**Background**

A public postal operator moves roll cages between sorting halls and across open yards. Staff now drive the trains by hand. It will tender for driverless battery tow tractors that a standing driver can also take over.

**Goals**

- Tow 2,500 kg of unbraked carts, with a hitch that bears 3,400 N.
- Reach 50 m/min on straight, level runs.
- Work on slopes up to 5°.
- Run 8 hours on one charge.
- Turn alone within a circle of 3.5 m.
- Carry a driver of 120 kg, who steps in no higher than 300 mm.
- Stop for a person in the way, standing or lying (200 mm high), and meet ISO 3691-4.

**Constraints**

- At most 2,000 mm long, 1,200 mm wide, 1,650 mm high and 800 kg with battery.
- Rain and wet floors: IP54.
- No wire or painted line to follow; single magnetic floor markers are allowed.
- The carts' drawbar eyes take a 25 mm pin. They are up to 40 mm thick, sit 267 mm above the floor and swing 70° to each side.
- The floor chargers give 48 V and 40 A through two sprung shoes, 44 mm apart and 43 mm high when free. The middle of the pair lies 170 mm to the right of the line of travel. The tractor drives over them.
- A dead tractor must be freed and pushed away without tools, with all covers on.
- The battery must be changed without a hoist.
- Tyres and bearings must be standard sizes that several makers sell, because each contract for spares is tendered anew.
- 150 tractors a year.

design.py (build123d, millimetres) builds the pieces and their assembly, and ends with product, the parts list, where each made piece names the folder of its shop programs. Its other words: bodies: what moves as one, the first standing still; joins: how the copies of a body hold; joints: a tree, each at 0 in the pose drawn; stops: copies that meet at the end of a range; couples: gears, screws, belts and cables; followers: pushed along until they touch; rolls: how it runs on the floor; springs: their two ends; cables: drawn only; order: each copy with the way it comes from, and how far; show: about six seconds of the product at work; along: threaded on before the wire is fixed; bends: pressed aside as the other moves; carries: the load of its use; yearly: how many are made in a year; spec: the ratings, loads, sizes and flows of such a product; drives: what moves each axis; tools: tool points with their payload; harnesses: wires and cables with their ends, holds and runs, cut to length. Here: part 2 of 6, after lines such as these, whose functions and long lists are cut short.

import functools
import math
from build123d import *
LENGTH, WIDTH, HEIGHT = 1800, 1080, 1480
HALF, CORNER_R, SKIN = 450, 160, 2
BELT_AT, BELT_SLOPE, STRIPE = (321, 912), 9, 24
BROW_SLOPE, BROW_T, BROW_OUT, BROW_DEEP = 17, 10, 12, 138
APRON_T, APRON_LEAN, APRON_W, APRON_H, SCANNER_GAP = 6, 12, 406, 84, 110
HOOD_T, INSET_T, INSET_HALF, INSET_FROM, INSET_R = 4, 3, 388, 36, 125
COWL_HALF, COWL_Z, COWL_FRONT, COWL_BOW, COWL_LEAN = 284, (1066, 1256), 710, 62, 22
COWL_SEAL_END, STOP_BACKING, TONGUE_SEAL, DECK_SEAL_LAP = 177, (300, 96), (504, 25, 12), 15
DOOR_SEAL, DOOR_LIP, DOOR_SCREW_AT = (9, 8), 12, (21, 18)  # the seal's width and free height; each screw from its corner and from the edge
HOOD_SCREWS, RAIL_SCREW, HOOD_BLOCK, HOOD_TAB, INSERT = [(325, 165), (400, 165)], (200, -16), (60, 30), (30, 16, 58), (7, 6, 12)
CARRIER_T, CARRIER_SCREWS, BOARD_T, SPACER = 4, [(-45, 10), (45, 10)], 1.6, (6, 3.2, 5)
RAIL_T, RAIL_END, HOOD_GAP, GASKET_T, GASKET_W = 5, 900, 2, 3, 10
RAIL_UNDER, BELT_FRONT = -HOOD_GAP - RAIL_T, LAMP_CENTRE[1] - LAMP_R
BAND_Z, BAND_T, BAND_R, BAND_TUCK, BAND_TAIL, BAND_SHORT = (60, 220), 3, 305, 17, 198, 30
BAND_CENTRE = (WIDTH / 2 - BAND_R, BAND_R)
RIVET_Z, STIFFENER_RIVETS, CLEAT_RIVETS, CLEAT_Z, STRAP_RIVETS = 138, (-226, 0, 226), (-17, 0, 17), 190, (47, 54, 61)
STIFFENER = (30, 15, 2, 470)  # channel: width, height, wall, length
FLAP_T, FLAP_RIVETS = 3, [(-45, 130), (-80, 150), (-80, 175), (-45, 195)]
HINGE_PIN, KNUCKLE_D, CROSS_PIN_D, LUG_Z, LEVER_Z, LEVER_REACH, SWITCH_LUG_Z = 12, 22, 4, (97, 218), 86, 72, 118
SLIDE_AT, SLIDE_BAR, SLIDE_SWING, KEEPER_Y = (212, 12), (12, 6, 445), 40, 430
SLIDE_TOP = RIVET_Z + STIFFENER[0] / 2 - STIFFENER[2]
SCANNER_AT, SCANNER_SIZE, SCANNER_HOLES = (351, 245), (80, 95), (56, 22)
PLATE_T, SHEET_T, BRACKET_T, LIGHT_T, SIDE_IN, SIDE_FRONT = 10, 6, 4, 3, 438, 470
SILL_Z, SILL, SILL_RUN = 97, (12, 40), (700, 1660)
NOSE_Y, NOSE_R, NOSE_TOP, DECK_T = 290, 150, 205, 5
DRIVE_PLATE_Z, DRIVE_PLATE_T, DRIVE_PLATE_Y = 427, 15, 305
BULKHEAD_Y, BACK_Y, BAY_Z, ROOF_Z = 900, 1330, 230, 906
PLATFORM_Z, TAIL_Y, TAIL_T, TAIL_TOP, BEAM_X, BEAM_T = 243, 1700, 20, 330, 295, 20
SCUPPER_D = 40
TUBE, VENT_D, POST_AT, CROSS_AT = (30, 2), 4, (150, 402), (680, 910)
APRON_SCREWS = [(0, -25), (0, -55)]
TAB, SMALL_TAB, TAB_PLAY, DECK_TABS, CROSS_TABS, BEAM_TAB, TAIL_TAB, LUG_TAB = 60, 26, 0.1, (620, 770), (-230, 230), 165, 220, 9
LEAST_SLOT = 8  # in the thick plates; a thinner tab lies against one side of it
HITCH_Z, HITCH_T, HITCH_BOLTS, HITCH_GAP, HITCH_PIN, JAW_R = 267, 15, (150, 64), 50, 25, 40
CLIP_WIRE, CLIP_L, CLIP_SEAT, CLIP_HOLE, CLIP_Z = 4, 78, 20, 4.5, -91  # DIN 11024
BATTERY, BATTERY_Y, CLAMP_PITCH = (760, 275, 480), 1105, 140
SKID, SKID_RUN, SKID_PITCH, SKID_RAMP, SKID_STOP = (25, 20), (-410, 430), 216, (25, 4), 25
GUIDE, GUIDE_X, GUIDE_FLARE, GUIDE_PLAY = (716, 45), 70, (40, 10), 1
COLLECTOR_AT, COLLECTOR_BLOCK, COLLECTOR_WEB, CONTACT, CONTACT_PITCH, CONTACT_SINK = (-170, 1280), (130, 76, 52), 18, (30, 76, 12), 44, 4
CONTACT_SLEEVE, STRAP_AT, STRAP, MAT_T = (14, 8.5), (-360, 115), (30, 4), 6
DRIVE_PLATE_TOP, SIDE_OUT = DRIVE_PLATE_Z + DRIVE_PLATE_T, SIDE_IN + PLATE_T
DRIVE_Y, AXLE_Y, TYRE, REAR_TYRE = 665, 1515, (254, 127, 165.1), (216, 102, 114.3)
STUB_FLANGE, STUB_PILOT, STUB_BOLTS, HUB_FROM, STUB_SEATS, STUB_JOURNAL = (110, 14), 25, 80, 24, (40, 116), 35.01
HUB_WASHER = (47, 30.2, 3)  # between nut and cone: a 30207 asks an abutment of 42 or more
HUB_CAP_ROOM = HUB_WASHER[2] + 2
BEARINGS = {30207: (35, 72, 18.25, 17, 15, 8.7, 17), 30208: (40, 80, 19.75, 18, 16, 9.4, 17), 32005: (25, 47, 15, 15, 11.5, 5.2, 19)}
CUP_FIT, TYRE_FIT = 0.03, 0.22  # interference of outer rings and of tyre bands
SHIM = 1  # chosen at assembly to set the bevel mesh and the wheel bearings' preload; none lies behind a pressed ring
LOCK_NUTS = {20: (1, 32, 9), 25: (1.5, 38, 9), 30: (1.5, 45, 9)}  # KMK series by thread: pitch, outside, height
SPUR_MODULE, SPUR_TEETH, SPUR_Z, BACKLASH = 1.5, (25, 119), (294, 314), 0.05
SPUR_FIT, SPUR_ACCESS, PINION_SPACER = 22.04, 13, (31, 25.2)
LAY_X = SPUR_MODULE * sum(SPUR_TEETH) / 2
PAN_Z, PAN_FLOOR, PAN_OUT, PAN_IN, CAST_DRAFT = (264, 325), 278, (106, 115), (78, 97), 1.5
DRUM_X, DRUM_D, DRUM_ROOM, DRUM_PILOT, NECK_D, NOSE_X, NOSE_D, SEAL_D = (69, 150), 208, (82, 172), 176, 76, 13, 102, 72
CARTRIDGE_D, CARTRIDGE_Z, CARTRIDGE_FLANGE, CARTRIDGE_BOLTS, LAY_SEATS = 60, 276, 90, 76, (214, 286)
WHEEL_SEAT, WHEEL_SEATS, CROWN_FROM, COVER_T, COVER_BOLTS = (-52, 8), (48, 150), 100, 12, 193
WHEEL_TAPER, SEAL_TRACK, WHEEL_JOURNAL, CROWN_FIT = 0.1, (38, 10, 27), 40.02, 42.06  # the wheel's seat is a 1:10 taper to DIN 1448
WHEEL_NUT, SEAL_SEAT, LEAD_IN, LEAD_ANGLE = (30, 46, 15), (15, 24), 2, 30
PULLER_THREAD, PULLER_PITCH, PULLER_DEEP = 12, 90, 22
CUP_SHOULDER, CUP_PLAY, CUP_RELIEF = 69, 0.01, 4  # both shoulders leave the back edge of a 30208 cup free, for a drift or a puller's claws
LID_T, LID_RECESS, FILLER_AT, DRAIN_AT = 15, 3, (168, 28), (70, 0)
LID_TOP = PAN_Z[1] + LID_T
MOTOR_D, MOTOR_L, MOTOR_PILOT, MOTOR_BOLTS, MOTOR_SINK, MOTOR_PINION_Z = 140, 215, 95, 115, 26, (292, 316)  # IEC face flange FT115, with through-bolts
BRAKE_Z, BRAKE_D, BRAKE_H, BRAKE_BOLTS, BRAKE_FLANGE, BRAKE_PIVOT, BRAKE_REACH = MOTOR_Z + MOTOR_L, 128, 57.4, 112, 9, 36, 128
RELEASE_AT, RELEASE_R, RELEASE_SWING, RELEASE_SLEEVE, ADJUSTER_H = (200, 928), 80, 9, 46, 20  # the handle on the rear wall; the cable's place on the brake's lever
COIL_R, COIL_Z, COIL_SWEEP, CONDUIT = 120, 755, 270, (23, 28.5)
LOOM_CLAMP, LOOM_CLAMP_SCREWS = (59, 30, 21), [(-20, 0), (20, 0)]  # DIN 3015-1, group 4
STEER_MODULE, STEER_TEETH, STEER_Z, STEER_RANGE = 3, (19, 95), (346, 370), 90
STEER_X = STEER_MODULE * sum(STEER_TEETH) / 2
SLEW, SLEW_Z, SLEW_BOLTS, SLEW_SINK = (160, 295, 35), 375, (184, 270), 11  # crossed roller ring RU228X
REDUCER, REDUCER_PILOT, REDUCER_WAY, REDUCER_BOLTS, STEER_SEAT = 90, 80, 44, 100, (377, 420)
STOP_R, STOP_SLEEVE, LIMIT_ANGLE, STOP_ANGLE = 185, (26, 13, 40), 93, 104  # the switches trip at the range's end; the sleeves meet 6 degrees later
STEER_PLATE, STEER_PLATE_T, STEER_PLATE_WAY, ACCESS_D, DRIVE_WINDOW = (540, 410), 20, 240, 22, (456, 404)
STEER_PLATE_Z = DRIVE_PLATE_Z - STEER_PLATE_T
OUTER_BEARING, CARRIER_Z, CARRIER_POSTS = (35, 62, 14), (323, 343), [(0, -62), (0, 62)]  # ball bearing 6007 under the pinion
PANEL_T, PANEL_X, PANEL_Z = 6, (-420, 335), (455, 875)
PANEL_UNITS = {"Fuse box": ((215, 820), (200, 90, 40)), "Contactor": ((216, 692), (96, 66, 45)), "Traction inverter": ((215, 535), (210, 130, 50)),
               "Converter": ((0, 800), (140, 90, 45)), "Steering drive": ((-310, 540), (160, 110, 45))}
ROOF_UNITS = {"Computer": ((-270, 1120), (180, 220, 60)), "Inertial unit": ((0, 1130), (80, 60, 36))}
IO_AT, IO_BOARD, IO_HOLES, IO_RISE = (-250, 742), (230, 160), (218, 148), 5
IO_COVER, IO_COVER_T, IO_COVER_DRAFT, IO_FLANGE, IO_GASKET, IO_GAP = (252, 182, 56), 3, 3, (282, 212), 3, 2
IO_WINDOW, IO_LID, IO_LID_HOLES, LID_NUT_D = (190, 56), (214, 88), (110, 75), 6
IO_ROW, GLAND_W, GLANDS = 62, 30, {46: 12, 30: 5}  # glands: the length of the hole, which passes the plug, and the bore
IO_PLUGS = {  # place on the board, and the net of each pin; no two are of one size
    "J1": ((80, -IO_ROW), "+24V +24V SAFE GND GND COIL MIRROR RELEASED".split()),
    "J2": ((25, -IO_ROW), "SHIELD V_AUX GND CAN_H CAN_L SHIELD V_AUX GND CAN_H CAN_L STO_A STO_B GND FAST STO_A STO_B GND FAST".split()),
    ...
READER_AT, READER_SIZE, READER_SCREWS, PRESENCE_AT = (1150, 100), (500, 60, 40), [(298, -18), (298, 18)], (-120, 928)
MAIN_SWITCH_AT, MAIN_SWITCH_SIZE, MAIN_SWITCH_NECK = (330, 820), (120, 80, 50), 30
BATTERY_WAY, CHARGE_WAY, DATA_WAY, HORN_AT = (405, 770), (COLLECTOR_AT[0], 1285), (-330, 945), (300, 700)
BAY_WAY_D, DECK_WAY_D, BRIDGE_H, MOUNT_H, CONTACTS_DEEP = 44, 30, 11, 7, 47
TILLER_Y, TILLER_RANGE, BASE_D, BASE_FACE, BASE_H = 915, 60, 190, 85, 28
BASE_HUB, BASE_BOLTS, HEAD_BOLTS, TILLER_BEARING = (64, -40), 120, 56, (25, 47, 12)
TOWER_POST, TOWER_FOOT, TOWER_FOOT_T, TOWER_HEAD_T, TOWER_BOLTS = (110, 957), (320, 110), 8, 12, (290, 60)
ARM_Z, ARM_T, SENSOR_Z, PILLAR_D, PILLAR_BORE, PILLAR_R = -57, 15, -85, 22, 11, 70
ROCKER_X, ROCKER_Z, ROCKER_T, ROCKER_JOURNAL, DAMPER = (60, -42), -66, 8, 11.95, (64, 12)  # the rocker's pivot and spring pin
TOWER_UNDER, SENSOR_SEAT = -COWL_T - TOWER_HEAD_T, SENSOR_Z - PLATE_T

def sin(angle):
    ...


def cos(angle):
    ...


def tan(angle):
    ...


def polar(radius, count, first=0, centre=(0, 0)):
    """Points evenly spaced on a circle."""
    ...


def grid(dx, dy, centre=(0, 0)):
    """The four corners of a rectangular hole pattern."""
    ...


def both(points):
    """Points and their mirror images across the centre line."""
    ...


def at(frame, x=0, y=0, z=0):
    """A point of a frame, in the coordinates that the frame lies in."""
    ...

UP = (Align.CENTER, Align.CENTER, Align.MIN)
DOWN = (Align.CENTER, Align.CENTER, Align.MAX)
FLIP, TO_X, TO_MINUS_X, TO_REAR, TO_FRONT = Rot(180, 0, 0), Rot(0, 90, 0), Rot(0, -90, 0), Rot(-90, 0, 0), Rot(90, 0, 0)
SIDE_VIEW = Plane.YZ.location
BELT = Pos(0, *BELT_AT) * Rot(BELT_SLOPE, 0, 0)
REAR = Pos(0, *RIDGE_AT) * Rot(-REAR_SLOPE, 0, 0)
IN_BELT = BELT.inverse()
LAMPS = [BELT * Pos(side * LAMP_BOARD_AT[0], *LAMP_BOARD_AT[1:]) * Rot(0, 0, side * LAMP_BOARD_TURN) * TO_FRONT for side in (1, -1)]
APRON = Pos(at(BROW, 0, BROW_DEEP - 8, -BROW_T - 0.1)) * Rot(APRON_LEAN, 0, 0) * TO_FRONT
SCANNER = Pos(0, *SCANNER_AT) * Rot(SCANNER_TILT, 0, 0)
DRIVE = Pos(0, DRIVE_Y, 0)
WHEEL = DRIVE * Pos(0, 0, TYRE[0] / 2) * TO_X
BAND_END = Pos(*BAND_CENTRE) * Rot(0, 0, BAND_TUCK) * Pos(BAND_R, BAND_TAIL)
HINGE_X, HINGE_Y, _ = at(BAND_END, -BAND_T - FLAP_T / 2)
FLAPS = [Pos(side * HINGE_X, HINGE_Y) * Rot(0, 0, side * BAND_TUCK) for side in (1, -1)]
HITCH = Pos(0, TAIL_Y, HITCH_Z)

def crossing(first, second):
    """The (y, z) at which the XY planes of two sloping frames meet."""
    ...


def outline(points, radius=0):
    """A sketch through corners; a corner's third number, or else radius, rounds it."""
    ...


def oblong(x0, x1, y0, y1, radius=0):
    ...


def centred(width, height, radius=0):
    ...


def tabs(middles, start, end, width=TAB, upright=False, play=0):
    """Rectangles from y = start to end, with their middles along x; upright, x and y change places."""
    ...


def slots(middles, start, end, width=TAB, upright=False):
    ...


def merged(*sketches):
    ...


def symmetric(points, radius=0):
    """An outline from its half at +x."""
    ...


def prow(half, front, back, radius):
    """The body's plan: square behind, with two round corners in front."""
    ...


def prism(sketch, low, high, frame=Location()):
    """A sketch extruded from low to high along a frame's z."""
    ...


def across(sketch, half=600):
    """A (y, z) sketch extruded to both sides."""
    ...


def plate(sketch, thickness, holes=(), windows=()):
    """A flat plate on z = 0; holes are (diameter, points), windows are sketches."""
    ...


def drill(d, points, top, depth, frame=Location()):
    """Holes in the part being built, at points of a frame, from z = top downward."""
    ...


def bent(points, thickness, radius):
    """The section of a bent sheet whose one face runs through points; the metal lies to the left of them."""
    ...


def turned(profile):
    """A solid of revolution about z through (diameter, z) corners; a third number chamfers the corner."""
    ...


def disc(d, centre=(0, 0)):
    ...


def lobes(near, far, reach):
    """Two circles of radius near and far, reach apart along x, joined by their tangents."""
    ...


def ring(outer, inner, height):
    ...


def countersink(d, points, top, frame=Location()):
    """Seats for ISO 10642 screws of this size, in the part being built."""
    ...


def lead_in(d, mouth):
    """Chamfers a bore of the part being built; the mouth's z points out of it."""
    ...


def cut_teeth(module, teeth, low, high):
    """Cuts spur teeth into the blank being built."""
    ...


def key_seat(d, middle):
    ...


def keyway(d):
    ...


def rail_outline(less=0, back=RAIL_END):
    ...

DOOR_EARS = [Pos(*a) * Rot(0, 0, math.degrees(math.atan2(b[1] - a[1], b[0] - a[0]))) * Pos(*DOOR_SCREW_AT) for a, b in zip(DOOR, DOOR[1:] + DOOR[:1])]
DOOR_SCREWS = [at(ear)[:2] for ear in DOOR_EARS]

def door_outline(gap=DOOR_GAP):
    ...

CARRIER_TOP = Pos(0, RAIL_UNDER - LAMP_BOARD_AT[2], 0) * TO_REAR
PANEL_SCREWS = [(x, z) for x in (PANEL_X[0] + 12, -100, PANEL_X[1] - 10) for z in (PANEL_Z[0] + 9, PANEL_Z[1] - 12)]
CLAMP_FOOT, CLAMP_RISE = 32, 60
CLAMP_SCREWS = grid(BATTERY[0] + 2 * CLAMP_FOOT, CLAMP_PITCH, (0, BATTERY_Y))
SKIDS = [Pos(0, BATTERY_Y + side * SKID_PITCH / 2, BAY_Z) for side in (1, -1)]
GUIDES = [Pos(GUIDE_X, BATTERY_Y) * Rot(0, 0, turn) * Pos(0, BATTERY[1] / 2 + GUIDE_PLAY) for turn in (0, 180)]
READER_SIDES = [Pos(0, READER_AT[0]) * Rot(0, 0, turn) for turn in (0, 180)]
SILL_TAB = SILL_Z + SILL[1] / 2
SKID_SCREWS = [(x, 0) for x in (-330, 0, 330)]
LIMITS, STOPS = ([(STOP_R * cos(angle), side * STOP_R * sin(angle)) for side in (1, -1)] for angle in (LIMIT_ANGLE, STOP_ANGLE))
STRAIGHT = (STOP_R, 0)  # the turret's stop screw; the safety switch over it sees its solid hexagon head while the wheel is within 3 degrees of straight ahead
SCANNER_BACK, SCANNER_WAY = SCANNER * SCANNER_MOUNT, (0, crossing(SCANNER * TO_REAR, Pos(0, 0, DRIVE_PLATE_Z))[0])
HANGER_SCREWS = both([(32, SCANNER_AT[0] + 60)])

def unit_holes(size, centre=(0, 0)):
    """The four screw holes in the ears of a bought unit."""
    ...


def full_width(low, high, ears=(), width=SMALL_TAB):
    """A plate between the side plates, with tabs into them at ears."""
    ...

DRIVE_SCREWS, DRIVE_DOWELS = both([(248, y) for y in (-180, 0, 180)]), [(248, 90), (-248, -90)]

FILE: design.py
def make_steering_plate():
    """The slewing ring's pilot is underneath, the reducer's on top."""
    t, steerer = STEER_PLATE_T, (-STEER_X, 0)
    with BuildPart() as body:
        add(plate(centred(*STEER_PLATE, 20), t, [(STEER_PLATE_WAY, [(0, 0)]), (REDUCER_WAY, [steerer]), (13.5, DRIVE_SCREWS), (10, FLANGE_SCREWS), (8, DRIVE_DOWELS),
                                                 (6, polar(REDUCER_BOLTS / 2, 4, 45, steerer)), (12, STOPS), (12.5, [*LIMITS, STRAIGHT]), (ACCESS_D, ACCESS_HOLES)]))
        drill(12, CARRIER_POSTS, t, t, Pos(*steerer))
        drill(SLEW[1] + 0.05, [(0, 0)], SLEW_Z + SLEW[2] - STEER_PLATE_Z, 5)
        drill(REDUCER_PILOT + 0.05, [steerer], t, 4)
    return body.part


def make_bulkhead():
    return plate(full_width(SILL_Z, ROOF_Z - SHEET_T, [SILL_TAB]), PLATE_T, [(6, PANEL_SCREWS), (BAY_WAY_D, [BATTERY_WAY])],
                 slots(CROSS_TABS, DRIVE_PLATE_Z, DRIVE_PLATE_TOP) + slots(CROSS_TABS, BAY_Z - PLATE_T, BAY_Z))


def make_bay_floor():
    shape = merged(full_width(BULKHEAD_Y + PLATE_T, BACK_Y - SHEET_T), *tabs(CROSS_TABS, BULKHEAD_Y, BACK_Y))
    skids, reader = ([at(place, *p)[:2] for place in places for p in screws] for places, screws in ((SKIDS, SKID_SCREWS), (READER_SIDES, READER_SCREWS)))
    return plate(shape, PLATE_T, [(8, CLAMP_SCREWS), (5, skids), (6, reader), (BAY_WAY_D, [CHARGE_WAY, DATA_WAY])],
                 [guide * slot for guide in GUIDES for slot in slots(CROSS_TABS, 0, LEAST_SLOT, SMALL_TAB)])


def make_bay_roof():
    return plate(merged(full_width(BULKHEAD_Y, BACK_Y - SHEET_T), *tabs(CROSS_TABS, BULKHEAD_Y, BACK_Y)), SHEET_T,
                 [(6.6, grid(*TOWER_BOLTS, (0, TOWER_POST[1]))), (5, [p for centre, size in ROOF_UNITS.values() for p in unit_holes(size, centre)]),
                  (BAY_WAY_D, [DATA_WAY])])


def make_rear_wall():
    """Its top leans forward under the hood."""
    back, face = REAR * Pos(0, 0, -HOOD_T), Pos(0, BACK_Y, 0) * TO_FRONT
    seams = [*slots(CROSS_TABS, BAY_Z - PLATE_T, BAY_Z), *slots(CROSS_TABS, ROOF_Z - SHEET_T, ROOF_Z), *beam_slots(), *slots(COLLECTOR_AT[:1], SILL_Z, SILL_Z + SHEET_T)]
    with BuildPart() as wall:
        add(across(bent([(BACK_Y, SILL_Z), crossing(face, back), at(back, y=145)[1:]], SHEET_T, 10), SIDE_IN))
        add(prism(full_width(SILL_Z, BAY_Z, [SILL_TAB]), 0, SHEET_T, face))
        add(prism(oblong(-COWL_HALF - 23, COWL_HALF + 23, 100, COWL_SEAL_END + 0.5, 3), -20, 5, back), mode=Mode.SUBTRACT)
        add([prism(slot, 0, SHEET_T, face) for slot in seams], mode=Mode.SUBTRACT)
        drill(6, both(HOOD_SCREWS), 0, SHEET_T, back)
        for d, points in ((18.5, [PRESENCE_AT]), (12.5, [RELEASE_AT]), (MAIN_SWITCH_NECK + 1, [MAIN_SWITCH_AT]), (5, unit_holes(MAIN_SWITCH_SIZE, MAIN_SWITCH_AT))):
            drill(d, points, SHEET_T, SHEET_T, face)
    return wall.part


def beam_slots():
    return [slot for x in (BEAM_X - BEAM_T, -BEAM_X) for slot in slots([BEAM_TAB], x, x + BEAM_T, upright=True)]


@functools.cache
def make_axle_beam():
    """Its tabs, in the rear wall and the tail plate, set the wheel's toe."""
    z, top, end = REAR_TYRE[0] / 2, PLATFORM_Z - PLATE_T, TAIL_Y - TAIL_T
    shape = outline([(BACK_Y, top), (BACK_Y, SILL_Z), (AXLE_Y - 60, z - 60, 40), (AXLE_Y + 60, z - 60, 40), (end, SILL_Z), (end, top)])
    return plate(merged(shape, *tabs([BEAM_TAB], BACK_Y - SHEET_T, TAIL_Y, upright=True)), BEAM_T,
                 [(STUB_PILOT, [(AXLE_Y, z)]), (13.5, polar(STUB_BOLTS / 2, 4, 45, (AXLE_Y, z)))])


STRAP_SCREWS = [(STRAP_AT[0], STRAP_AT[1] + rise) for rise in (0, 25)]


def make_tail_plate():
    return plate(full_width(SILL_Z, TAIL_TOP, [TAIL_TAB], TAB), TAIL_T, [(16, grid(*HITCH_BOLTS, (0, HITCH_Z))), (6, STRAP_SCREWS)], beam_slots())


def make_platform():
    """Walls stand all round it: rain leaves the gutter beside the mat through a scupper in each corner."""
    ends = BACK_Y, TAIL_Y - TAIL_T
    return plate(full_width(*ends), PLATE_T, [(SCUPPER_D, both([(SIDE_IN, y) for y in ends]))])


def make_mat():
    return plate(oblong(12 - SIDE_IN, SIDE_IN - 12, BACK_Y + 12, TAIL_Y - TAIL_T - 12, 15), MAT_T)


def make_antistatic_strap():
    (x, z), (width, t) = STRAP_AT, STRAP
    return plate(oblong(x - width / 2, x + width / 2, 0, z + 40, 4), t, [(6.6, STRAP_SCREWS)])


def make_nose_wall():
    """The bumper's slide bars lie on the lower edges of its two slots."""
    half, bar = SIDE_OUT - 1, SLIDE_BAR[1]
    with BuildPart() as wall:
        add(prism(bent([(-half, SIDE_FRONT), (-half, NOSE_Y), (half, NOSE_Y), (half, SIDE_FRONT)], SHEET_T, NOSE_R - SHEET_T), SILL_Z, NOSE_TOP - DECK_T))
        with Locations(*both([(SLIDE_AT[0], NOSE_Y, SLIDE_TOP - bar)])):
            Box(2 * SLIDE_SWING, 4 * SHEET_T, bar + 1, align=UP, mode=Mode.SUBTRACT)
    return wall.part


def make_nose_deck():
    under = NOSE_TOP - DECK_T
    with BuildPart() as deck:
        add(across(bent([(NOSE_Y - 5, under), (SIDE_FRONT, under), (SIDE_FRONT, under + 52)], DECK_T, SHEET_T)))
        add(prism(prow(SIDE_OUT - 1, NOSE_Y, 600, NOSE_R), 0, 400), mode=Mode.INTERSECT)
        add([prism(slot, under, NOSE_TOP) for slot in slots((-SLIDE_AT[0], SLIDE_AT[0]), KEEPER_Y, KEEPER_Y + SHEET_T, SMALL_TAB)], mode=Mode.SUBTRACT)
    return deck.part


def make_sill():
    """Rubbing strake along y, bevelled at both ends."""
    half, (t, h) = (SILL_RUN[1] - SILL_RUN[0]) / 2, SILL
    bevel = t / 2 * tan(60)
    return prism(outline([(-t / 2, -half - bevel), (t / 2, bevel - half), (t / 2, half - bevel), (-t / 2, half + bevel)]), -h / 2, h / 2)


def make_belt_rail():
    """The hood's seat, in the belt's frame; its wide corners carry the lamps."""
    screws = [at(IN_BELT * lamp * CARRIER_TOP, *p)[:2] for lamp in LAMPS for p in CARRIER_SCREWS]
    for_tabs = tabs((-RAIL_SCREW[0], RAIL_SCREW[0]), BELT_FRONT + SKIN, BELT_FRONT + SKIN + HOOD_TAB[1] + 5, HOOD_TAB[0], play=0.5)
    return plate(rail_outline(), RAIL_T, [(5, screws)], [symmetric([(260, 104, 30), (395, 277, 30), (395, 1000)]), *for_tabs])


def square_tube(length):
    side, wall = TUBE
    return plate(centred(side, side, 2 * wall), length, windows=[centred(side - 2 * wall, side - 2 * wall, wall)])


POST_LENGTH = crossing(Pos(0, POST_AT[1], 0) * TO_FRONT, BELT * Pos(0, 0, RAIL_UNDER))[1] - DRIVE_PLATE_TOP


def vented(tube):
    with BuildPart() as body:
        add(tube)
        drill(VENT_D, [(0, 40)], TUBE[0], TUBE[0], SIDE_VIEW)
    return body.part


def make_front_post():
    with BuildPart() as post:
        add(vented(square_tube(POST_LENGTH + 10)))
        split(bisect_by=Plane(Pos(0, 0, POST_LENGTH) * Rot(BELT_SLOPE, 0, 0)), keep=Keep.BOTTOM)
    return post.part


def make_cross_tube():
    return vented(square_tube(2 * SIDE_IN))


def make_tower_post():
    return vented(square_tube(COWL_Z[1] + TOWER_UNDER - ROOF_Z - TOWER_FOOT_T))


def make_tower_foot():
    return plate(centred(*TOWER_FOOT, 10), TOWER_FOOT_T, [(6, grid(*TOWER_BOLTS))])


PILLAR_ANGLE = TILLER_RANGE + math.degrees(math.asin((PILLAR_D / 2 + 8) / PILLAR_R))
PILLARS = both([(PILLAR_R * sin(PILLAR_ANGLE), -PILLAR_R * cos(PILLAR_ANGLE))])


def make_tower_head():
    return plate(symmetric([(40, -BASE_D / 2), (135, 0), (135, 68)], 10), TOWER_HEAD_T, [(BASE_HUB[0] + 1, [(0, 0)]), (9, polar(BASE_BOLTS / 2, 4, 45)), (10, PILLARS)])


@functools.cache
def make_door_frame():
    """Welded inside the side plate, against the floor and the bulkhead: the seal's seat, with the door's four threads in its ears."""
    with BuildPart() as frame:
        with BuildSketch():
            add(door_outline(-DOOR_LIP))
            add(door_outline(DOOR_LIP), mode=Mode.SUBTRACT)
            add([ear * oblong(-DOOR_LIP, 8, -DOOR_LIP, 8, 6) for ear in DOOR_EARS])
            add(oblong(BULKHEAD_Y + PLATE_T, BACK_Y, BAY_Z, ROOF_Z), mode=Mode.INTERSECT)
        extrude(amount=SHEET_T)
        drill(5, DOOR_SCREWS, SHEET_T, SHEET_T)
    return frame.part


@functools.cache
def make_tie_bridge():
    """Welded on edge; a loom runs along its back, in x."""
    return prism(symmetric([(6, 6, 2), (6, 0), (13, 0), (13, BRIDGE_H, 3)]), -BRACKET_T / 2, BRACKET_T / 2, TO_FRONT)


def make_brow():
    """Guards the scanner."""
    return plate(prow(HALF + BROW_OUT, -BROW_OUT, BROW_DEEP, BROW_DEEP + BROW_OUT - 2), BROW_T, windows=[prow(SCANNER_GAP / 2, 22, 200, 30)])


def make_apron():
    with BuildPart() as apron:
        add(plate(oblong(-APRON_W / 2, APRON_W / 2, -APRON_H, 0), APRON_T, [(6.6, APRON_SCREWS)]))
        countersink(6, APRON_SCREWS, APRON_T)
    return apron.part


def make_apron_bracket():
    knee = crossing(APRON, Pos(0, 0, NOSE_TOP))
    with BuildPart() as bracket:
        add(across(bent([at(APRON, y=-12)[1:], knee, (knee[0] + 44, NOSE_TOP)], SHEET_T, SHEET_T), 30))
        drill(6, APRON_SCREWS, 0, SHEET_T, APRON)
    return bracket.part


def make_scanner_hanger():
    """Its bend sets the scanner's tilt."""
    knee, foot = crossing(SCANNER_BACK, Pos(0, 0, DRIVE_PLATE_Z)), at(SCANNER, 0, SCANNER_SIZE[0] / 2, -10)[1:]
    with BuildPart() as hanger:
        add(across(bent([(HANGER_SCREWS[0][1] + 14, DRIVE_PLATE_Z), knee, foot], LIGHT_T, LIGHT_T), SCANNER_GAP / 2 - 3))
        drill(6.6, HANGER_SCREWS, DRIVE_PLATE_Z, LIGHT_T)
        drill(5.5, grid(*SCANNER_HOLES), LIGHT_T, LIGHT_T, SCANNER_BACK)
    return hanger.part


def make_hitch_plate():
    return plate(centred(HITCH_BOLTS[0] + 50, HITCH_BOLTS[1] + 52, 12), HITCH_T, [(17.5, grid(*HITCH_BOLTS))])


PIN_Y = LENGTH - TAIL_Y - JAW_R
PIN_SEAT = HITCH * Pos(0, PIN_Y, HITCH_GAP / 2 + HITCH_T)


def make_hitch_jaw():
    return plate(symmetric([(JAW_R + 5, HITCH_T), (JAW_R + 5, PIN_Y + JAW_R, JAW_R)]), HITCH_T, [(HITCH_PIN + 0.5, [(0, PIN_Y)])])


def make_hitch_pin():
    """Drop pin; its collar lies on the upper jaw."""
    d = HITCH_PIN
    with BuildPart() as pin:
        add(turned([(0, -110), (CLIP_SEAT - 6, -110), (CLIP_SEAT, -101), (CLIP_SEAT, CLIP_Z + 5), (d, CLIP_Z + 10), (d, 0), (40, 0, 1), (40, 30, 4), (0, 30)]))
        drill(CLIP_HOLE, [(0, CLIP_Z)], d, 2 * d, SIDE_VIEW)
    return pin.part


def make_battery_skid():
    """A ramp leads the battery in from the left door, and the upstand at the far end stops it on its seat."""
    (width, h), (start, end), (run, drop), stop = SKID, SKID_RUN, SKID_RAMP, -BATTERY[0] / 2
    with BuildPart() as skid:
        add(prism(outline([(start, 0), (end, 0), (end, h - drop), (end - run, h), (stop, h), (stop, h + SKID_STOP, 3), (start, h + SKID_STOP, 3)]),
                  -width / 2, width / 2, TO_FRONT))
        drill(5.5, SKID_SCREWS, h, h)
        countersink(5, SKID_SCREWS, h)
    return skid.part


def make_battery_guide():
    """Stands in the floor beside the battery, whose side is at y = 0; its ends flare out."""
    (length, height), (run, out) = GUIDE, GUIDE_FLARE
    with BuildPart() as guide:
        add(prism(bent([(-length / 2, out), (run - length / 2, 0), (length / 2 - run, 0), (length / 2, out)], SHEET_T, PLATE_T), 0, height))
        add([prism(tab, -PLATE_T, 0) for tab in tabs(CROSS_TABS, 0, SHEET_T, SMALL_TAB)])
    return guide.part


def make_reader_bracket():
    """Non-magnetic; it holds an end of the marker reader face down, well under the steel floor."""
    low, high, end = READER_AT[1], BAY_Z - PLATE_T - SHEET_T, READER_SIZE[0] / 2
    with BuildPart() as bracket:
        add(prism(bent([(end - 22, low), (end + 22, low), (end + 22, high), (READER_SCREWS[0][0] + 16, high)], SHEET_T, 9), -READER_SIZE[1] / 2, READER_SIZE[1] / 2, TO_FRONT))
        drill(5, unit_holes(READER_SIZE)[2:], low + SHEET_T, SHEET_T)
        drill(6.6, READER_SCREWS, high + SHEET_T, SHEET_T)
    return bracket.part


def make_battery_clamp():
    """Its upright, at y = 0, is screwed to the battery's end."""
    with BuildPart() as clamp:
        add(across(bent([(0, CLAMP_RISE + 18), (0, 0), (CLAMP_FOOT + 16, 0)], BRACKET_T, 5), CLAMP_PITCH / 2 + 20))
        drill(9, both([(CLAMP_PITCH / 2, CLAMP_FOOT)]), BRACKET_T, BRACKET_T)
        drill(9, both([(CLAMP_PITCH / 2 - 30, CLAMP_RISE)]), 0, BRACKET_T, TO_FRONT)
    return clamp.part


COLLECTOR_SCREWS, CONTACTS = both([(53, 0)]), both([(CONTACT_PITCH / 2, 0)])


def make_collector_shelf():
    wall, half = BACK_Y - SHEET_T - COLLECTOR_AT[1], COLLECTOR_BLOCK[0] / 2 + 3
    return plate(merged(oblong(-half, half, -42, wall), *tabs([0], wall, wall + SHEET_T)), SHEET_T, [(6, COLLECTOR_SCREWS)], [centred(86, 54, 5)])


def make_collector_block():
    """Insulator; the contacts lie in its grooves, and its screws deep in wells beside them."""
    w, length, h = COLLECTOR_BLOCK
    with BuildPart() as block:
        Box(w, length, h, align=DOWN)
        with Locations(*[(x, 0, CONTACT_SINK - h) for x, _ in CONTACTS]):
            Box(CONTACT[0] + 0.4, length, CONTACT_SINK, align=DOWN, mode=Mode.SUBTRACT)
        drill(CONTACT_SLEEVE[0] + 0.5, CONTACTS, 0, h)
        drill(6.6, COLLECTOR_SCREWS, 0, h)
        drill(13, COLLECTOR_SCREWS, -COLLECTOR_WEB, h)
    return block.part


def make_charging_contact():
    """Both ends are bevelled, to ride up on the charger's sprung shoes."""
    width, length, t = CONTACT
    with BuildPart() as contact:
        add(across(symmetric([(length / 2 - t, 0), (length / 2, t)]), width / 2))
        drill(8, [(0, 0)], t, t)
    return contact.part


def make_contact_sleeve():
    """Carries the current and the bolt's clamping force through the insulator."""
    return ring(*CONTACT_SLEEVE, COLLECTOR_BLOCK[2] - CONTACT_SINK)


def make_control_panel():
    """Carries the drives, and passes their heat to the bulkhead."""
    units = [p for centre, size in PANEL_UNITS.values() for p in unit_holes(size, centre)]
    board, cover = ([(IO_AT[0] + x, IO_AT[1] + y) for x, y in screws] for screws in (IO_SCREWS, IO_COVER_SCREWS))
    return plate(oblong(*PANEL_X, *PANEL_Z, 6), PANEL_T, [(6.6, PANEL_SCREWS), (5, units), (3, board), (4, cover)])


IO_SCREWS = [*grid(*IO_HOLES), (-10, -IO_HOLES[1] / 2), (-10, IO_HOLES[1] / 2)]
IO_COVER_SCREWS = grid(IO_FLANGE[0] - 14, IO_FLANGE[1] / 2) + grid(IO_FLANGE[0] / 2, IO_FLANGE[1] - 14)
IO_LID_SCREWS = grid(*IO_LID_HOLES)
IO_GLANDS = {hole: [ref for ref, (_, nets) in IO_PLUGS.items() if (len(nets) > 12) == (hole == max(GLANDS))] for hole in GLANDS}


def make_io_board():
    return plate(centred(*IO_BOARD), BOARD_T, [(3.2, IO_SCREWS)])


def io_cover_body(wall=0):
    """The cover's dome as a solid; with a wall, the room inside it."""
    w, h, deep = IO_COVER
    with BuildPart() as body:
        with BuildSketch():
            add(centred(w - 2 * wall, h - 2 * wall, 14 - wall))
        extrude(amount=deep - wall, taper=IO_COVER_DRAFT)
        fillet(body.edges().group_by(Axis.Z)[-1], 7 - wall)
    return body.part


def gland_hole(length, lip=0):
    if length == GLAND_W:
        return disc(GLAND_W + 2 * lip)
    with BuildSketch() as hole:
        SlotOverall(length + 2 * lip, GLAND_W + 2 * lip)
    return hole.sketch


def make_io_cover():
    """Screwed to the control panel before any loom is laid. Each plug goes in through the hole over its socket, and is pushed home through the window."""
    with BuildPart() as cover:
        add(io_cover_body())
        add(plate(centred(*IO_FLANGE, 20), IO_COVER_T, [(4.5, IO_COVER_SCREWS)]))
        add(io_cover_body(IO_COVER_T), mode=Mode.SUBTRACT)
        openings = [centred(*IO_WINDOW, 10), *[Pos(*IO_PLUGS[ref][0]) * gland_hole(length) for length, refs in IO_GLANDS.items() for ref in refs]]
        add([prism(opening, IO_COVER[2] - IO_COVER_T, IO_COVER[2]) for opening in openings], mode=Mode.SUBTRACT)
        drill(LID_NUT_D, IO_LID_SCREWS, IO_COVER[2], IO_COVER_T)
    return cover.part


def make_io_lid():
    """Shuts the cover's window, between the two rows of glands; no cable passes it."""
    return plate(centred(*IO_LID, 12), LIGHT_T, [(4.5, IO_LID_SCREWS)])


def make_io_lid_gasket():
    """It passes inside the heads of the lid's nuts, which set its squeeze."""
    with BuildPart() as gasket:
        with BuildSketch():
            add(centred(*IO_LID, 12))
            add(centred(*IO_WINDOW, 10), mode=Mode.SUBTRACT)
            with Locations(*grid(IO_LID_HOLES[0], IO_LID[1])):
                SlotCenterToCenter(IO_LID[1] - IO_LID_HOLES[1], LID_NUT_D + 2.4, rotation=90, mode=Mode.SUBTRACT)
        extrude(amount=IO_GASKET)
    return gasket.part


def make_io_gasket():
    return plate(centred(*IO_FLANGE, 20), IO_GASKET, [(4.5, IO_COVER_SCREWS)], [centred(*(size - 2 * IO_COVER_T for size in IO_COVER[:2]), 11)])


# ---------------------------------------------------------------- bumper

STRAPS = [Pos(side * BAND_CENTRE[0], BAND_CENTRE[1], RIVET_Z) * Rot(0, 0, side * STRAP_RIVETS[1]) * Rot(0, 90 - 90 * side, 0) for side in (1, -1)]
STRAP_HOLES = [Rot(0, 0, a - STRAP_RIVETS[1]) * Pos(0, -BAND_R, 0) * TO_FRONT for a in STRAP_RIVETS]
FRONT_RIVETS = [*[Pos(x, 0, RIVET_Z) * TO_FRONT for x in STIFFENER_RIVETS], *[Pos(x, 0, CLEAT_Z) * TO_FRONT for x in CLEAT_RIVETS],
                *[s * h for s in STRAPS for h in STRAP_HOLES]]
END_RIVETS = [flap * Pos(side * (BAND_T + FLAP_T / 2), y, z) * Rot(0, side * 90, 0) for flap, side in zip(FLAPS, (1, -1)) for y, z in FLAP_RIVETS]


def make_bumper_band():
    x, y, _ = at(BAND_END, y=-BAND_SHORT)
    corner = x + y * tan(BAND_TUCK)
    with BuildPart() as band:
        add(prism(bent([(-x, y), (-corner, 0), (corner, 0), (x, y)], BAND_T, BAND_R - BAND_T), *BAND_Z))
        with Locations(*FRONT_RIVETS, *END_RIVETS):
            Cylinder(2.1, 10, mode=Mode.SUBTRACT)
    return band.part


def make_bumper_stiffener():
    """Channel along z, with its back on y = 0."""
    w, h, t, length = STIFFENER
    with BuildPart() as channel:
        add(prism(symmetric([(w / 2, 0), (w / 2, h), (w / 2 - t, h), (w / 2 - t, t)]), -length / 2, length / 2))
        drill(4.2, [(0, z) for z in STIFFENER_RIVETS], 0, t, TO_FRONT)
        drill(4.2, [(y - BAND_T, x) for x, y in both([SLIDE_AT])], t - w / 2, t, SIDE_VIEW)
    return channel.part


def make_slide_bar():
    """Carries the weight of the bumper's nose. It swings on a rivet in the stiffener, and runs back into the chassis as the band yields.
    Under a foot it springs down 60 until the band stands on the floor, at 86 N and 330 MPa of the 500 that 7075 bears, and comes back straight."""
    width, t, length = SLIDE_BAR
    with BuildSketch() as shape:
        SlotCenterPoint((0, length / 2), (0, 0), width)
    return plate(shape.sketch, t, [(4.2, [(0, 0)])])


def make_slide_keeper():
    """Hangs from the nose deck and holds a slide bar's tail down."""
    (width, t, _), under = SLIDE_BAR, NOSE_TOP - DECK_T
    return plate(merged(symmetric([(22, SLIDE_TOP - t - 12, 8), (22, under)]), *tabs([0], under, NOSE_TOP, SMALL_TAB)), SHEET_T,
                 windows=[oblong(-width / 2 - 2, width / 2 + 2, SLIDE_TOP - t - 1, SLIDE_TOP)])


def make_stay_cleat():
    with BuildPart() as cleat:
        add(across(bent([(0, 10), (0, -16), (24, -16)], SKIN, SKIN), 26))
        drill(4.2, [(x, 0) for x in CLEAT_RIVETS], 0, SKIN, TO_FRONT)
        drill(5, both([(14, 16)]), 0, 20)
    return cleat.part


def make_corner_strap():
    """Doubles the band where it is bowed most; about the centre of the bow."""
    r = BAND_R - BAND_T
    with BuildPart() as strap:
        with BuildSketch(Plane(Rot(0, 0, -99) * TO_FRONT)):
            add(oblong(r - SKIN, r - 0.02, -15, 15))
        revolve(axis=Axis.Z, revolution_arc=18)
        add(prism(oblong(r - SKIN, r - 0.02, 0, 1.5), -15, 15, Rot(0, 0, -81)))
        with Locations(*STRAP_HOLES):
            Cylinder(2.1, 20, mode=Mode.SUBTRACT)
    return strap.part


@functools.cache
def make_hinge_lug():
    root = SIDE_OUT - HINGE_X
    shape = merged(outline([(root, -16), (14, -14, 12), (14, 14, 12), (root, 34)]), *tabs([LUG_TAB], root - PLATE_T, root, SMALL_TAB, True))
    return plate(shape, PLATE_T, [(HINGE_PIN + 2, [(0, 0)])])


KNUCKLE_Z = (LUG_Z[0] + PLATE_T + 1, LUG_Z[1] - 1.5)
CROSS_PIN = Pos(0, 0, sum(KNUCKLE_Z) / 2) * TO_X


def make_hinge_knuckle():
    low, high = KNUCKLE_Z
    with BuildPart() as knuckle:
        with Locations((0, 0, low)):
            add(ring(KNUCKLE_D, HINGE_PIN, high - low))
        drill(CROSS_PIN_D, [(0, 0)], 20, 40, CROSS_PIN)
    return knuckle.part

def make_hinge_flap():
    return plate(oblong(-95, -KNUCKLE_D / 2, KNUCKLE_Z[0] + 5, KNUCKLE_Z[1] - 5), FLAP_T, [(4.2, FLAP_RIVETS)])


def make_hinge_pin():
    d, top = HINGE_PIN - 0.06, LUG_Z[1] + PLATE_T + 1
    with BuildPart() as pin:
        add(turned([(0, LEVER_Z), (d, LEVER_Z), (d, top, 1), (0, top)]))
        drill(CROSS_PIN_D, [(0, 0)], 20, 40, CROSS_PIN)
    return pin.part


def make_bumper_lever():
    """At rest its tip lies under the proximity switch."""
    return plate(Rot(0, 0, 180) * lobes(13, 7, LEVER_REACH), BRACKET_T, [(HINGE_PIN + 0.2, [(0, 0)])])


def make_switch_lug():
    return plate(outline([(SIDE_IN - HINGE_X, -18), (SIDE_IN - HINGE_X, 18), (-LEVER_REACH - 16, 18, 10), (-LEVER_REACH - 16, -18, 10)]), BRACKET_T,
                 [(12.5, [(-LEVER_REACH, 0)])])


# ---------------------------------------------------------------- steered drive

ON_WHEEL = DRIVE.inverse() * WHEEL
RIM_R = (PAN_IN[1] + PAN_OUT[1]) / 2
LID_SCREWS, LID_DOWELS = ([(LAY_X + RIM_R * cos(a), RIM_R * sin(a)) for a in angles] for angles in ((-80, -40, 0, 40, 80), (-60, 60)))
SLEW_SCREWS, FLANGE_HOLES = polar(SLEW_BOLTS[0] / 2, 12, -60), polar(SLEW_BOLTS[1] / 2, 12, 180)
RING_SCREWS, COLUMN_SCREWS = SLEW_SCREWS[:5], SLEW_SCREWS[5:]  # the first end in the lid, the others in the case
FLANGE_SCREWS = FLANGE_HOLES[1:]  # the twelfth hole lies under the steering reducer
ACCESS_HOLES = [*LID_SCREWS, FILLER_AT]
CUP_X = (WHEEL_SEATS[0] - BEARINGS[30208][2], WHEEL_SEATS[1] + BEARINGS[30208][2])
CASE_CUP_SEAT = BEARINGS[30208][1] + CUP_PLAY  # 80 H6: this cup stands still under its load, and slides out by hand to free the backlash shim
COVER_SCREWS, CARTRIDGE_SCREWS = polar(COVER_BOLTS / 2, 8, 22.5), polar(CARTRIDGE_BOLTS / 2, 4, 45)


def cup_seat(size):
    return BEARINGS[size][1] - CUP_FIT


def draft_off(frame):
    """Takes from the casting all that lies under a frame's XY plane, with draft to both sides of the parting y = 0."""
    for side in (1, -1):
        split(bisect_by=Plane(frame * Rot(side * CAST_DRAFT, 0, 0)))


def case_outside(stock=0):
    """Gear pan, neck, bevel drum and wheel nose as one solid; stock lies on the two joint faces."""
    with BuildPart() as pan:
        add(prism(lobes(*PAN_OUT, LAY_X), PAN_Z[0] - 1, PAN_Z[1] + stock))
        draft_off(Pos(0, 0, PAN_Z[0]))
        if stock:
            draft_off(Pos(0, 0, PAN_Z[1] + stock - 0.1) * FLIP)
    with BuildPart() as drum:
        add(prism(disc(DRUM_D), DRUM_X[0] - 1, DRUM_X[1] + stock, ON_WHEEL))
        draft_off(ON_WHEEL * Pos(0, 0, DRUM_X[0]))
        if stock:
            draft_off(ON_WHEEL * Pos(0, 0, DRUM_X[1] + stock - 0.1) * FLIP)
        with Locations(ON_WHEEL):
            add(turned([(0, NOSE_X - 1), (NOSE_D, NOSE_X - 1), (NOSE_D + 4, DRUM_X[0] - 4), (NOSE_D + 20, DRUM_X[0] + 4), (0, DRUM_X[0] + 4)]))
        draft_off(ON_WHEEL * Pos(0, 0, NOSE_X))
    with BuildPart() as case:
        add(pan.part)
        with Locations((LAY_X + 1, 0, PAN_Z[0])):
            add(turned([(0, -67), (NECK_D, -67), (NECK_D, -20), (NECK_D + 20, -3), (NECK_D + 20, 8), (0, 8)]))
        add(drum.part)
    return case.part


def case_room(past=1):
    """The cored room for the gears, which runs past the three openings."""
    with BuildPart() as room:
        add(prism(lobes(*PAN_IN, LAY_X), PAN_FLOOR, PAN_Z[1] + past))
        fillet(room.edges().group_by(Axis.Z)[0], 5)
        add(prism(disc(CARTRIDGE_D - 7, (LAY_X + 0.5, 0)), LAY_SEATS[0] - 9, PAN_FLOOR + 1))
        with Locations(ON_WHEEL):
            add(turned([(0, NOSE_X - past), (SEAL_D - 6, NOSE_X - past), (SEAL_D - 6, CUP_X[0] + 3), (74, CUP_X[0] + 3), (74, DRUM_ROOM[0]),
                        (DRUM_ROOM[1], DRUM_ROOM[0], 4), (DRUM_ROOM[1], DRUM_X[1] + past), (0, DRUM_X[1] + past)]))
    return room.part


def make_gear_case():
    with BuildPart() as case:
        add(case_outside())
        add(case_room(), mode=Mode.SUBTRACT)
        drill(CARTRIDGE_FLANGE + 4, [(LAY_X, 0)], PAN_FLOOR + 1, PAN_FLOOR + 1 - CARTRIDGE_Z)
        drill(CARTRIDGE_D, [(LAY_X, 0)], PAN_FLOOR, PAN_FLOOR - LAY_SEATS[0] + 10)
        drill(6, polar(CARTRIDGE_BOLTS / 2, 4, 45, (LAY_X, 0)), CARTRIDGE_Z, 10)
        drill(8, LID_SCREWS, PAN_Z[1], 18)
        drill(5, LID_DOWELS, PAN_Z[1], 12)
        drill(10, COLUMN_SCREWS, PAN_Z[1], 20)
        drill(DRUM_PILOT, [(0, 0)], DRUM_X[1], 10, ON_WHEEL)
        drill(CASE_CUP_SEAT, [(0, 0)], DRUM_X[1], DRUM_X[1] - CUP_X[0] + SHIM, ON_WHEEL)
        drill(CUP_SHOULDER, [(0, 0)], CUP_X[0], CUP_X[0] - SEAL_SEAT[0], ON_WHEEL)
        drill(SEAL_D + 8, [(0, 0)], SEAL_SEAT[0], 5, ON_WHEEL)
        drill(SEAL_D, [(0, 0)], SEAL_SEAT[1], 15, ON_WHEEL)
        lead_in(SEAL_D, ON_WHEEL * Pos(0, 0, SEAL_SEAT[0]) * FLIP)
        lead_in(CASE_CUP_SEAT, ON_WHEEL * Pos(0, 0, DRUM_ROOM[0]))
        lead_in(DRUM_PILOT, ON_WHEEL * Pos(0, 0, DRUM_X[1]))
        lead_in(CARTRIDGE_D, Pos(LAY_X, 0, CARTRIDGE_Z))
        drill(6, COVER_SCREWS, DRUM_X[1], 16, ON_WHEEL)
    return case.part


O_RING_X, O_RING, O_RING_GROOVE = DRUM_X[1] - 4.5, (172, 2.5), 3.4


def make_case_cover():
    """Carries the wheel shaft's outer bearing."""
    x, spigot, cup, seat = DRUM_X[1], DRUM_PILOT - 0.06, CUP_X[1], cup_seat(30208)
    near, far = O_RING_X - O_RING_GROOVE / 2, O_RING_X + O_RING_GROOVE / 2
    groove = [(spigot, near), (O_RING[0], near), (O_RING[0], far), (spigot, far)]
    with BuildPart() as cover:
        add(turned([(0, cup + CUP_RELIEF), (CUP_SHOULDER, cup + CUP_RELIEF), (CUP_SHOULDER, cup), (seat, cup), (seat, x - 9, 1), (spigot, x - 9, 1), *groove,
                    (spigot, x + SHIM), (DRUM_D, x + SHIM, 0.5), (DRUM_D, x + COVER_T, 1), (110, x + COVER_T), (100, cup + 11), (0, cup + 11)]))
        drill(6.6, COVER_SCREWS, x + COVER_T, COVER_T)
        drill(10, [DRAIN_AT], x + COVER_T, 30)
    return cover.part


def make_cover_shim():
    """Under the cover's flange; it sets the wheel bearings' preload."""
    return plate(disc(DRUM_D), SHIM, [(DRUM_PILOT + 0.5, [(0, 0)]), (6.6, COVER_SCREWS)])


def make_case_lid():
    with BuildPart() as lid:
        add(plate(lobes(PAN_OUT[0] + 1, PAN_OUT[1] + 1, LAY_X), LID_T,
                  [(MOTOR_PILOT + 0.04, [(0, 0)]), (9, LID_SCREWS), (8, polar(MOTOR_BOLTS / 2, 4, 45)), (5.02, LID_DOWELS), (10, RING_SCREWS), (11, COLUMN_SCREWS),
                   (12, [STRAIGHT]), (16, [FILLER_AT])]))
        drill(SLEW[0], [(0, 0)], LID_T, LID_RECESS)
    return lid.part


def make_cartridge():
    """Holds the bevel pinion's two bearings, back to back."""
    (low, high), cup, width, d = LAY_SEATS, cup_seat(32005), BEARINGS[32005][2], CARTRIDGE_D - 0.04
    with BuildPart() as cartridge:
        add(turned([(cup, low + 2, 0.5), (d, low + 2, 1), (d, CARTRIDGE_Z + SHIM), (CARTRIDGE_FLANGE, CARTRIDGE_Z + SHIM), (CARTRIDGE_FLANGE, CARTRIDGE_Z + 8, 0.5),
                    (cup, CARTRIDGE_Z + 8, 0.5), (cup, high - width), (cup - 6, high - width), (cup - 6, low + width), (cup, low + width)]))
        drill(6.6, CARTRIDGE_SCREWS, CARTRIDGE_Z + 8, 8)
    return cartridge.part


def make_cartridge_shim():
    """Under the cartridge's flange; it sets the bevel pinion's depth."""
    return plate(disc(CARTRIDGE_FLANGE), SHIM, [(CARTRIDGE_D + 0.5, [(0, 0)]), (6.6, CARTRIDGE_SCREWS)])


def tip_diameter(module, teeth):
    return module * (teeth + 2) - 0.02


def make_pinion_spacer():
    """Ground to length for its pair of bearings: it sets their preload, so the nut clamps cones and spur wheel solid."""
    return ring(*PINION_SPACER, LAY_SEATS[1] - LAY_SEATS[0] - 2 * BEARINGS[32005][3])


def make_spur_wheel():
    """Pressed on at the bench, 22 H6/s6: friction alone carries 170 N m at the least interference, against a peak of 83.
    The cartridge's screws go in through its four holes, which also take a puller."""
    tip, (low, high) = tip_diameter(SPUR_MODULE, SPUR_TEETH[1]), SPUR_Z
    with BuildPart() as wheel:
        add(turned([(22, LAY_SEATS[1], 0.5), (34, LAY_SEATS[1]), (44, low), (tip, low), (tip, high), (22, high, 0.5)]))
        cut_teeth(SPUR_MODULE, SPUR_TEETH[1], low, high)
        keyway(22)
        drill(SPUR_ACCESS, CARTRIDGE_SCREWS, high, high - low)
    return wheel.part


def make_motor_pinion():
    tip, (low, high) = tip_diameter(SPUR_MODULE, SPUR_TEETH[0]), MOTOR_PINION_Z
    with BuildPart() as pinion:
        add(turned([(19, low, 0.5), (tip, low), (tip, high), (19, high, 0.5)]))
        cut_teeth(SPUR_MODULE, SPUR_TEETH[0], low, high)
        keyway(19)
    return pinion.part


WHEEL_KEY, CROWN_KEY, SPUR_KEY = sum(WHEEL_SEAT) / 2 + 1.5, (CROWN_FROM + WHEEL_SEATS[1]) / 2, (LAY_SEATS[1] + SPUR_Z[1]) / 2 - 1
MOTOR_KEY, BRAKE_KEY, STEER_KEY = sum(MOTOR_PINION_Z) / 2, BRAKE_Z + BRAKE_FLANGE + 11, sum(STEER_SEAT) / 2


def wheel_taper(x):
    """The (diameter, x) corner of the wheel's seat."""
    return SEAL_TRACK[0] - WHEEL_TAPER * (SEAL_TRACK[1] - x), x


def make_wheel_shaft():
    """The nut, at 260 N m, draws the wheel onto the taper, which then carries 600 N m without the key. The seal's track is under the bearing's bore.
    The crown wheel is shrunk on at 160 C, 42 H6/t6: friction alone carries 700 N m at the least interference, against a peak of 500."""
    start, (inner, outer), (track, _, step), (thread, _, nut_h) = WHEEL_SEAT[0], WHEEL_SEATS, SEAL_TRACK, WHEEL_NUT
    with BuildPart() as shaft:
        add(turned([(0, start - nut_h - 2), (thread, start - nut_h - 2, 1.2), (thread, start), (27.5, start), (27.5, start + 3), wheel_taper(start + 3), SEAL_TRACK[:2],
                    (track, step), (WHEEL_JOURNAL, step + 2), (WHEEL_JOURNAL, inner), (50, inner), (50, CROWN_FROM), (CROWN_FIT, CROWN_FROM),
                    (CROWN_FIT, outer - 2.5), (WHEEL_JOURNAL, outer - 0.5), (WHEEL_JOURNAL, outer + 19, 1), (0, outer + 19)]))
        key_seat(35, WHEEL_KEY)
        key_seat(42, CROWN_KEY)
    return shaft.part


def make_wheel_centre():
    """Two tapped holes beside the nut take a bridge puller, whose spindle bears on the shaft's end."""
    half, d, (start, end) = TYRE[1] / 2, TYRE[2] + TYRE_FIT, WHEEL_SEAT
    with BuildPart() as centre:
        add(turned([(*wheel_taper(start), 0.5), (126, start), (140, -half), (d, -half, 2), (d, half, 2), (142, half), (132, end), (*wheel_taper(end), 0.5)]))
        keyway(35)
        drill(PULLER_THREAD, polar(PULLER_PITCH / 2, 2, 90), -start, PULLER_DEEP, FLIP)
    return centre.part


RING_PILOT = SLEW[0] - 0.05


def make_ring_gear():
    """Piloted in the lid below and in the slewing ring above; the motor stands in its bore."""
    tip, pilot, (low, high) = tip_diameter(STEER_MODULE, STEER_TEETH[1]), RING_PILOT, STEER_Z
    with BuildPart() as gear:
        add(turned([(146, LID_TOP - 2.5), (pilot, LID_TOP - 2.5, 0.5), (pilot, LID_TOP), (210, LID_TOP), (210, low), (tip, low), (tip, high), (210, high), (210, SLEW_Z),
                    (pilot, SLEW_Z), (pilot, SLEW_Z + 5, 1), (146, SLEW_Z + 5)]))
        cut_teeth(STEER_MODULE, STEER_TEETH[1], low, high)
        drill(11, SLEW_SCREWS, SLEW_Z, 50)
    return gear.part


PINION_JOURNAL = (OUTER_BEARING[0] + 0.01, CARRIER_Z[1] - OUTER_BEARING[2] - 1, CARRIER_Z[1])


def make_steering_pinion():
    """Its teeth lie between the reducer's shaft and a journal of its own."""
    tip, (low, high), (start, end), (journal, foot, shoulder) = tip_diameter(STEER_MODULE, STEER_TEETH[0]), STEER_Z, STEER_SEAT, PINION_JOURNAL
    with BuildPart() as pinion:
        add(turned([(26, foot, 0.5), (journal, foot, 1), (journal, shoulder), (40, shoulder), (40, low), (tip, low), (tip, high), (40, high), (40, end, 1),
                    (20, end, 0.5), (20, start), (26, start)]))
        cut_teeth(STEER_MODULE, STEER_TEETH[0], low, high)
        keyway(20)
    return pinion.part


def make_pinion_carrier():
    """Holds the pinion's outer bearing. It centres itself on the journal before its two screws are tightened."""
    (_, seat, width), t, lobe = OUTER_BEARING, CARRIER_Z[1] - CARRIER_Z[0], lobes(42, 18, CARRIER_POSTS[1][1])
    with BuildPart() as carrier:
        add(plate(merged(Rot(0, 0, 90) * lobe, Rot(0, 0, -90) * lobe), t, [(seat - 6, [(0, 0)]), (13.5, CARRIER_POSTS)]))
        drill(seat + 0.02, [(0, 0)], t, width)
        lead_in(seat + 0.02, Pos(0, 0, t + 1))
    return carrier.part


def ball_row(bore, play=0):
    width = OUTER_BEARING[2]
    low, high = width / 2 - 4 - play / 2, width / 2 + 4 + play / 2
    return turned([(bore, 0), (48 + play, 0), (48 + play, low), (56 + play, low), (56 + play, high), (48 + play, high), (48 + play, width), (bore, width)])


def make_carrier_outer_ring():
    """A sliding fit in the carrier: the reducer locates the pinion along its axis."""
    with BuildPart() as outer:
        add(plate(disc(OUTER_BEARING[1]), OUTER_BEARING[2]))
        add(ball_row(0, 0.06), mode=Mode.SUBTRACT)
    return outer.part


def make_carrier_post():
    return ring(*STOP_SLEEVE[:2], STEER_PLATE_Z - CARRIER_Z[1])


def make_stop_sleeve():
    return ring(*STOP_SLEEVE)


MAST = DRIVE * Pos(0, 0, BRAKE_Z + BRAKE_H)
MAST_SIDE, MAST_REACH, MAST_H = Rot(0, 0, 180 - COIL_SWEEP), COIL_R - LOOM_CLAMP[2], COIL_Z - BRAKE_Z - BRAKE_H
MAST_FACE = MAST_SIDE * Pos(-MAST_REACH, 0, MAST_H) * TO_MINUS_X


def make_cable_mast():
    """Screwed down with the brake. Its upright carries the loom's lower clamp, and its ear, over the brake's lever, the release cable's adjuster."""
    length, width, _ = LOOM_CLAMP
    with BuildPart() as mast:
        add(plate(merged(disc(BRAKE_D + 4), oblong(-11, 11, -RELEASE_R - 11, 0, 8)), SHEET_T, [(6, [(0, -RELEASE_R)])]))
        add(prism(bent([(-MAST_REACH, MAST_H + length / 2 + 2), (-MAST_REACH, 0), (0, 0)], SHEET_T, SHEET_T), -width / 2, width / 2, MAST_SIDE * TO_FRONT))
        drill(6.6, polar(BRAKE_BOLTS / 2, 3, 90), SHEET_T, SHEET_T)
        drill(6, LOOM_CLAMP_SCREWS, 0, SHEET_T, MAST_FACE)
    return mast.part


def make_clamp_pad():
    """Welded under the cross tube; it carries the loom's upper clamp."""
    return plate(centred(LOOM_CLAMP[0] + 6, LOOM_CLAMP[1], 3), PLATE_T, [(6, LOOM_CLAMP_SCREWS)])


# ---------------------------------------------------------------- rear wheels

@functools.cache
def make_stub_axle():
    (flange, t), (inner, outer) = STUB_FLANGE, STUB_SEATS
    end = outer + HUB_WASHER[2] + LOCK_NUTS[30][2] + 1
    with BuildPart() as axle:
        add(turned([(0, -5), (STUB_PILOT - 0.04, -5, 1), (STUB_PILOT - 0.04, 0), (flange, 0, 0.5), (flange, t, 0.5), (50, t, 2), (50, inner, 1),
                    (STUB_JOURNAL, inner), (STUB_JOURNAL, outer - 3), (27.5, outer - 3), (27.5, outer), (30, outer), (30, end, 1), (0, end)]))
        drill(12, polar(STUB_BOLTS / 2, 4, 45), t, t)
    return axle.part


HUB_TO = HUB_FROM + REAR_TYRE[1]


@functools.cache
def make_rear_hub():
    d, cup, width = REAR_TYRE[2] + TYRE_FIT, cup_seat(30207), BEARINGS[30207][2]
    inner, outer = STUB_SEATS[0] + width, STUB_SEATS[1] - width
    return turned([(cup, HUB_FROM, 1), (d, HUB_FROM, 2), (d, HUB_TO, 2), (cup, HUB_TO, 1), (cup, outer), (cup - 10, outer), (cup - 10, inner), (cup, inner)])


def make_hub_cap():
    return turned([(62, -7), (72.06, -7, 0.7), (72.06, 0), (80, 0), (80, HUB_CAP_ROOM + 3, 2), (0, HUB_CAP_ROOM + 3), (0, HUB_CAP_ROOM), (62, HUB_CAP_ROOM)])


# ---------------------------------------------------------------- tiller column

def tiller_base_blank():
    (hub, foot), seat, width, corners = BASE_HUB, TILLER_BEARING[1] - 0.01, TILLER_BEARING[2], math.ceil(math.hypot(BASE_D, BASE_FACE))
    return turned([(seat, foot, 0.5), (hub, foot, 1), (hub, 0), (corners, 0), (corners, BASE_H), (seat, BASE_H, 0.5), (seat, BASE_H - width), (41, BASE_H - width),
                   (41, foot + width), (seat, foot + width)])


def tiller_base_outline():
    half, face = BASE_D / 2, BASE_FACE / 2
    return symmetric([(face, -half), (half, -face), (half, face), (face, half)], 3)


def make_tiller_base():
    with BuildPart() as base:
        add(tiller_base_blank())
        add(prism(tiller_base_outline(), BASE_HUB[1], BASE_H), mode=Mode.INTERSECT)
        drill(8, polar(BASE_BOLTS / 2, 4, 45), 0, 19, FLIP)
    return base.part


SHAFT_END, SHAFT_FLAT, SENSOR_FLAT, SENSOR_FLAT_END, SHAFT_BORE = SENSOR_SEAT - 19, 10.25, 9, SENSOR_Z + DAMPER[1] + 2, 14
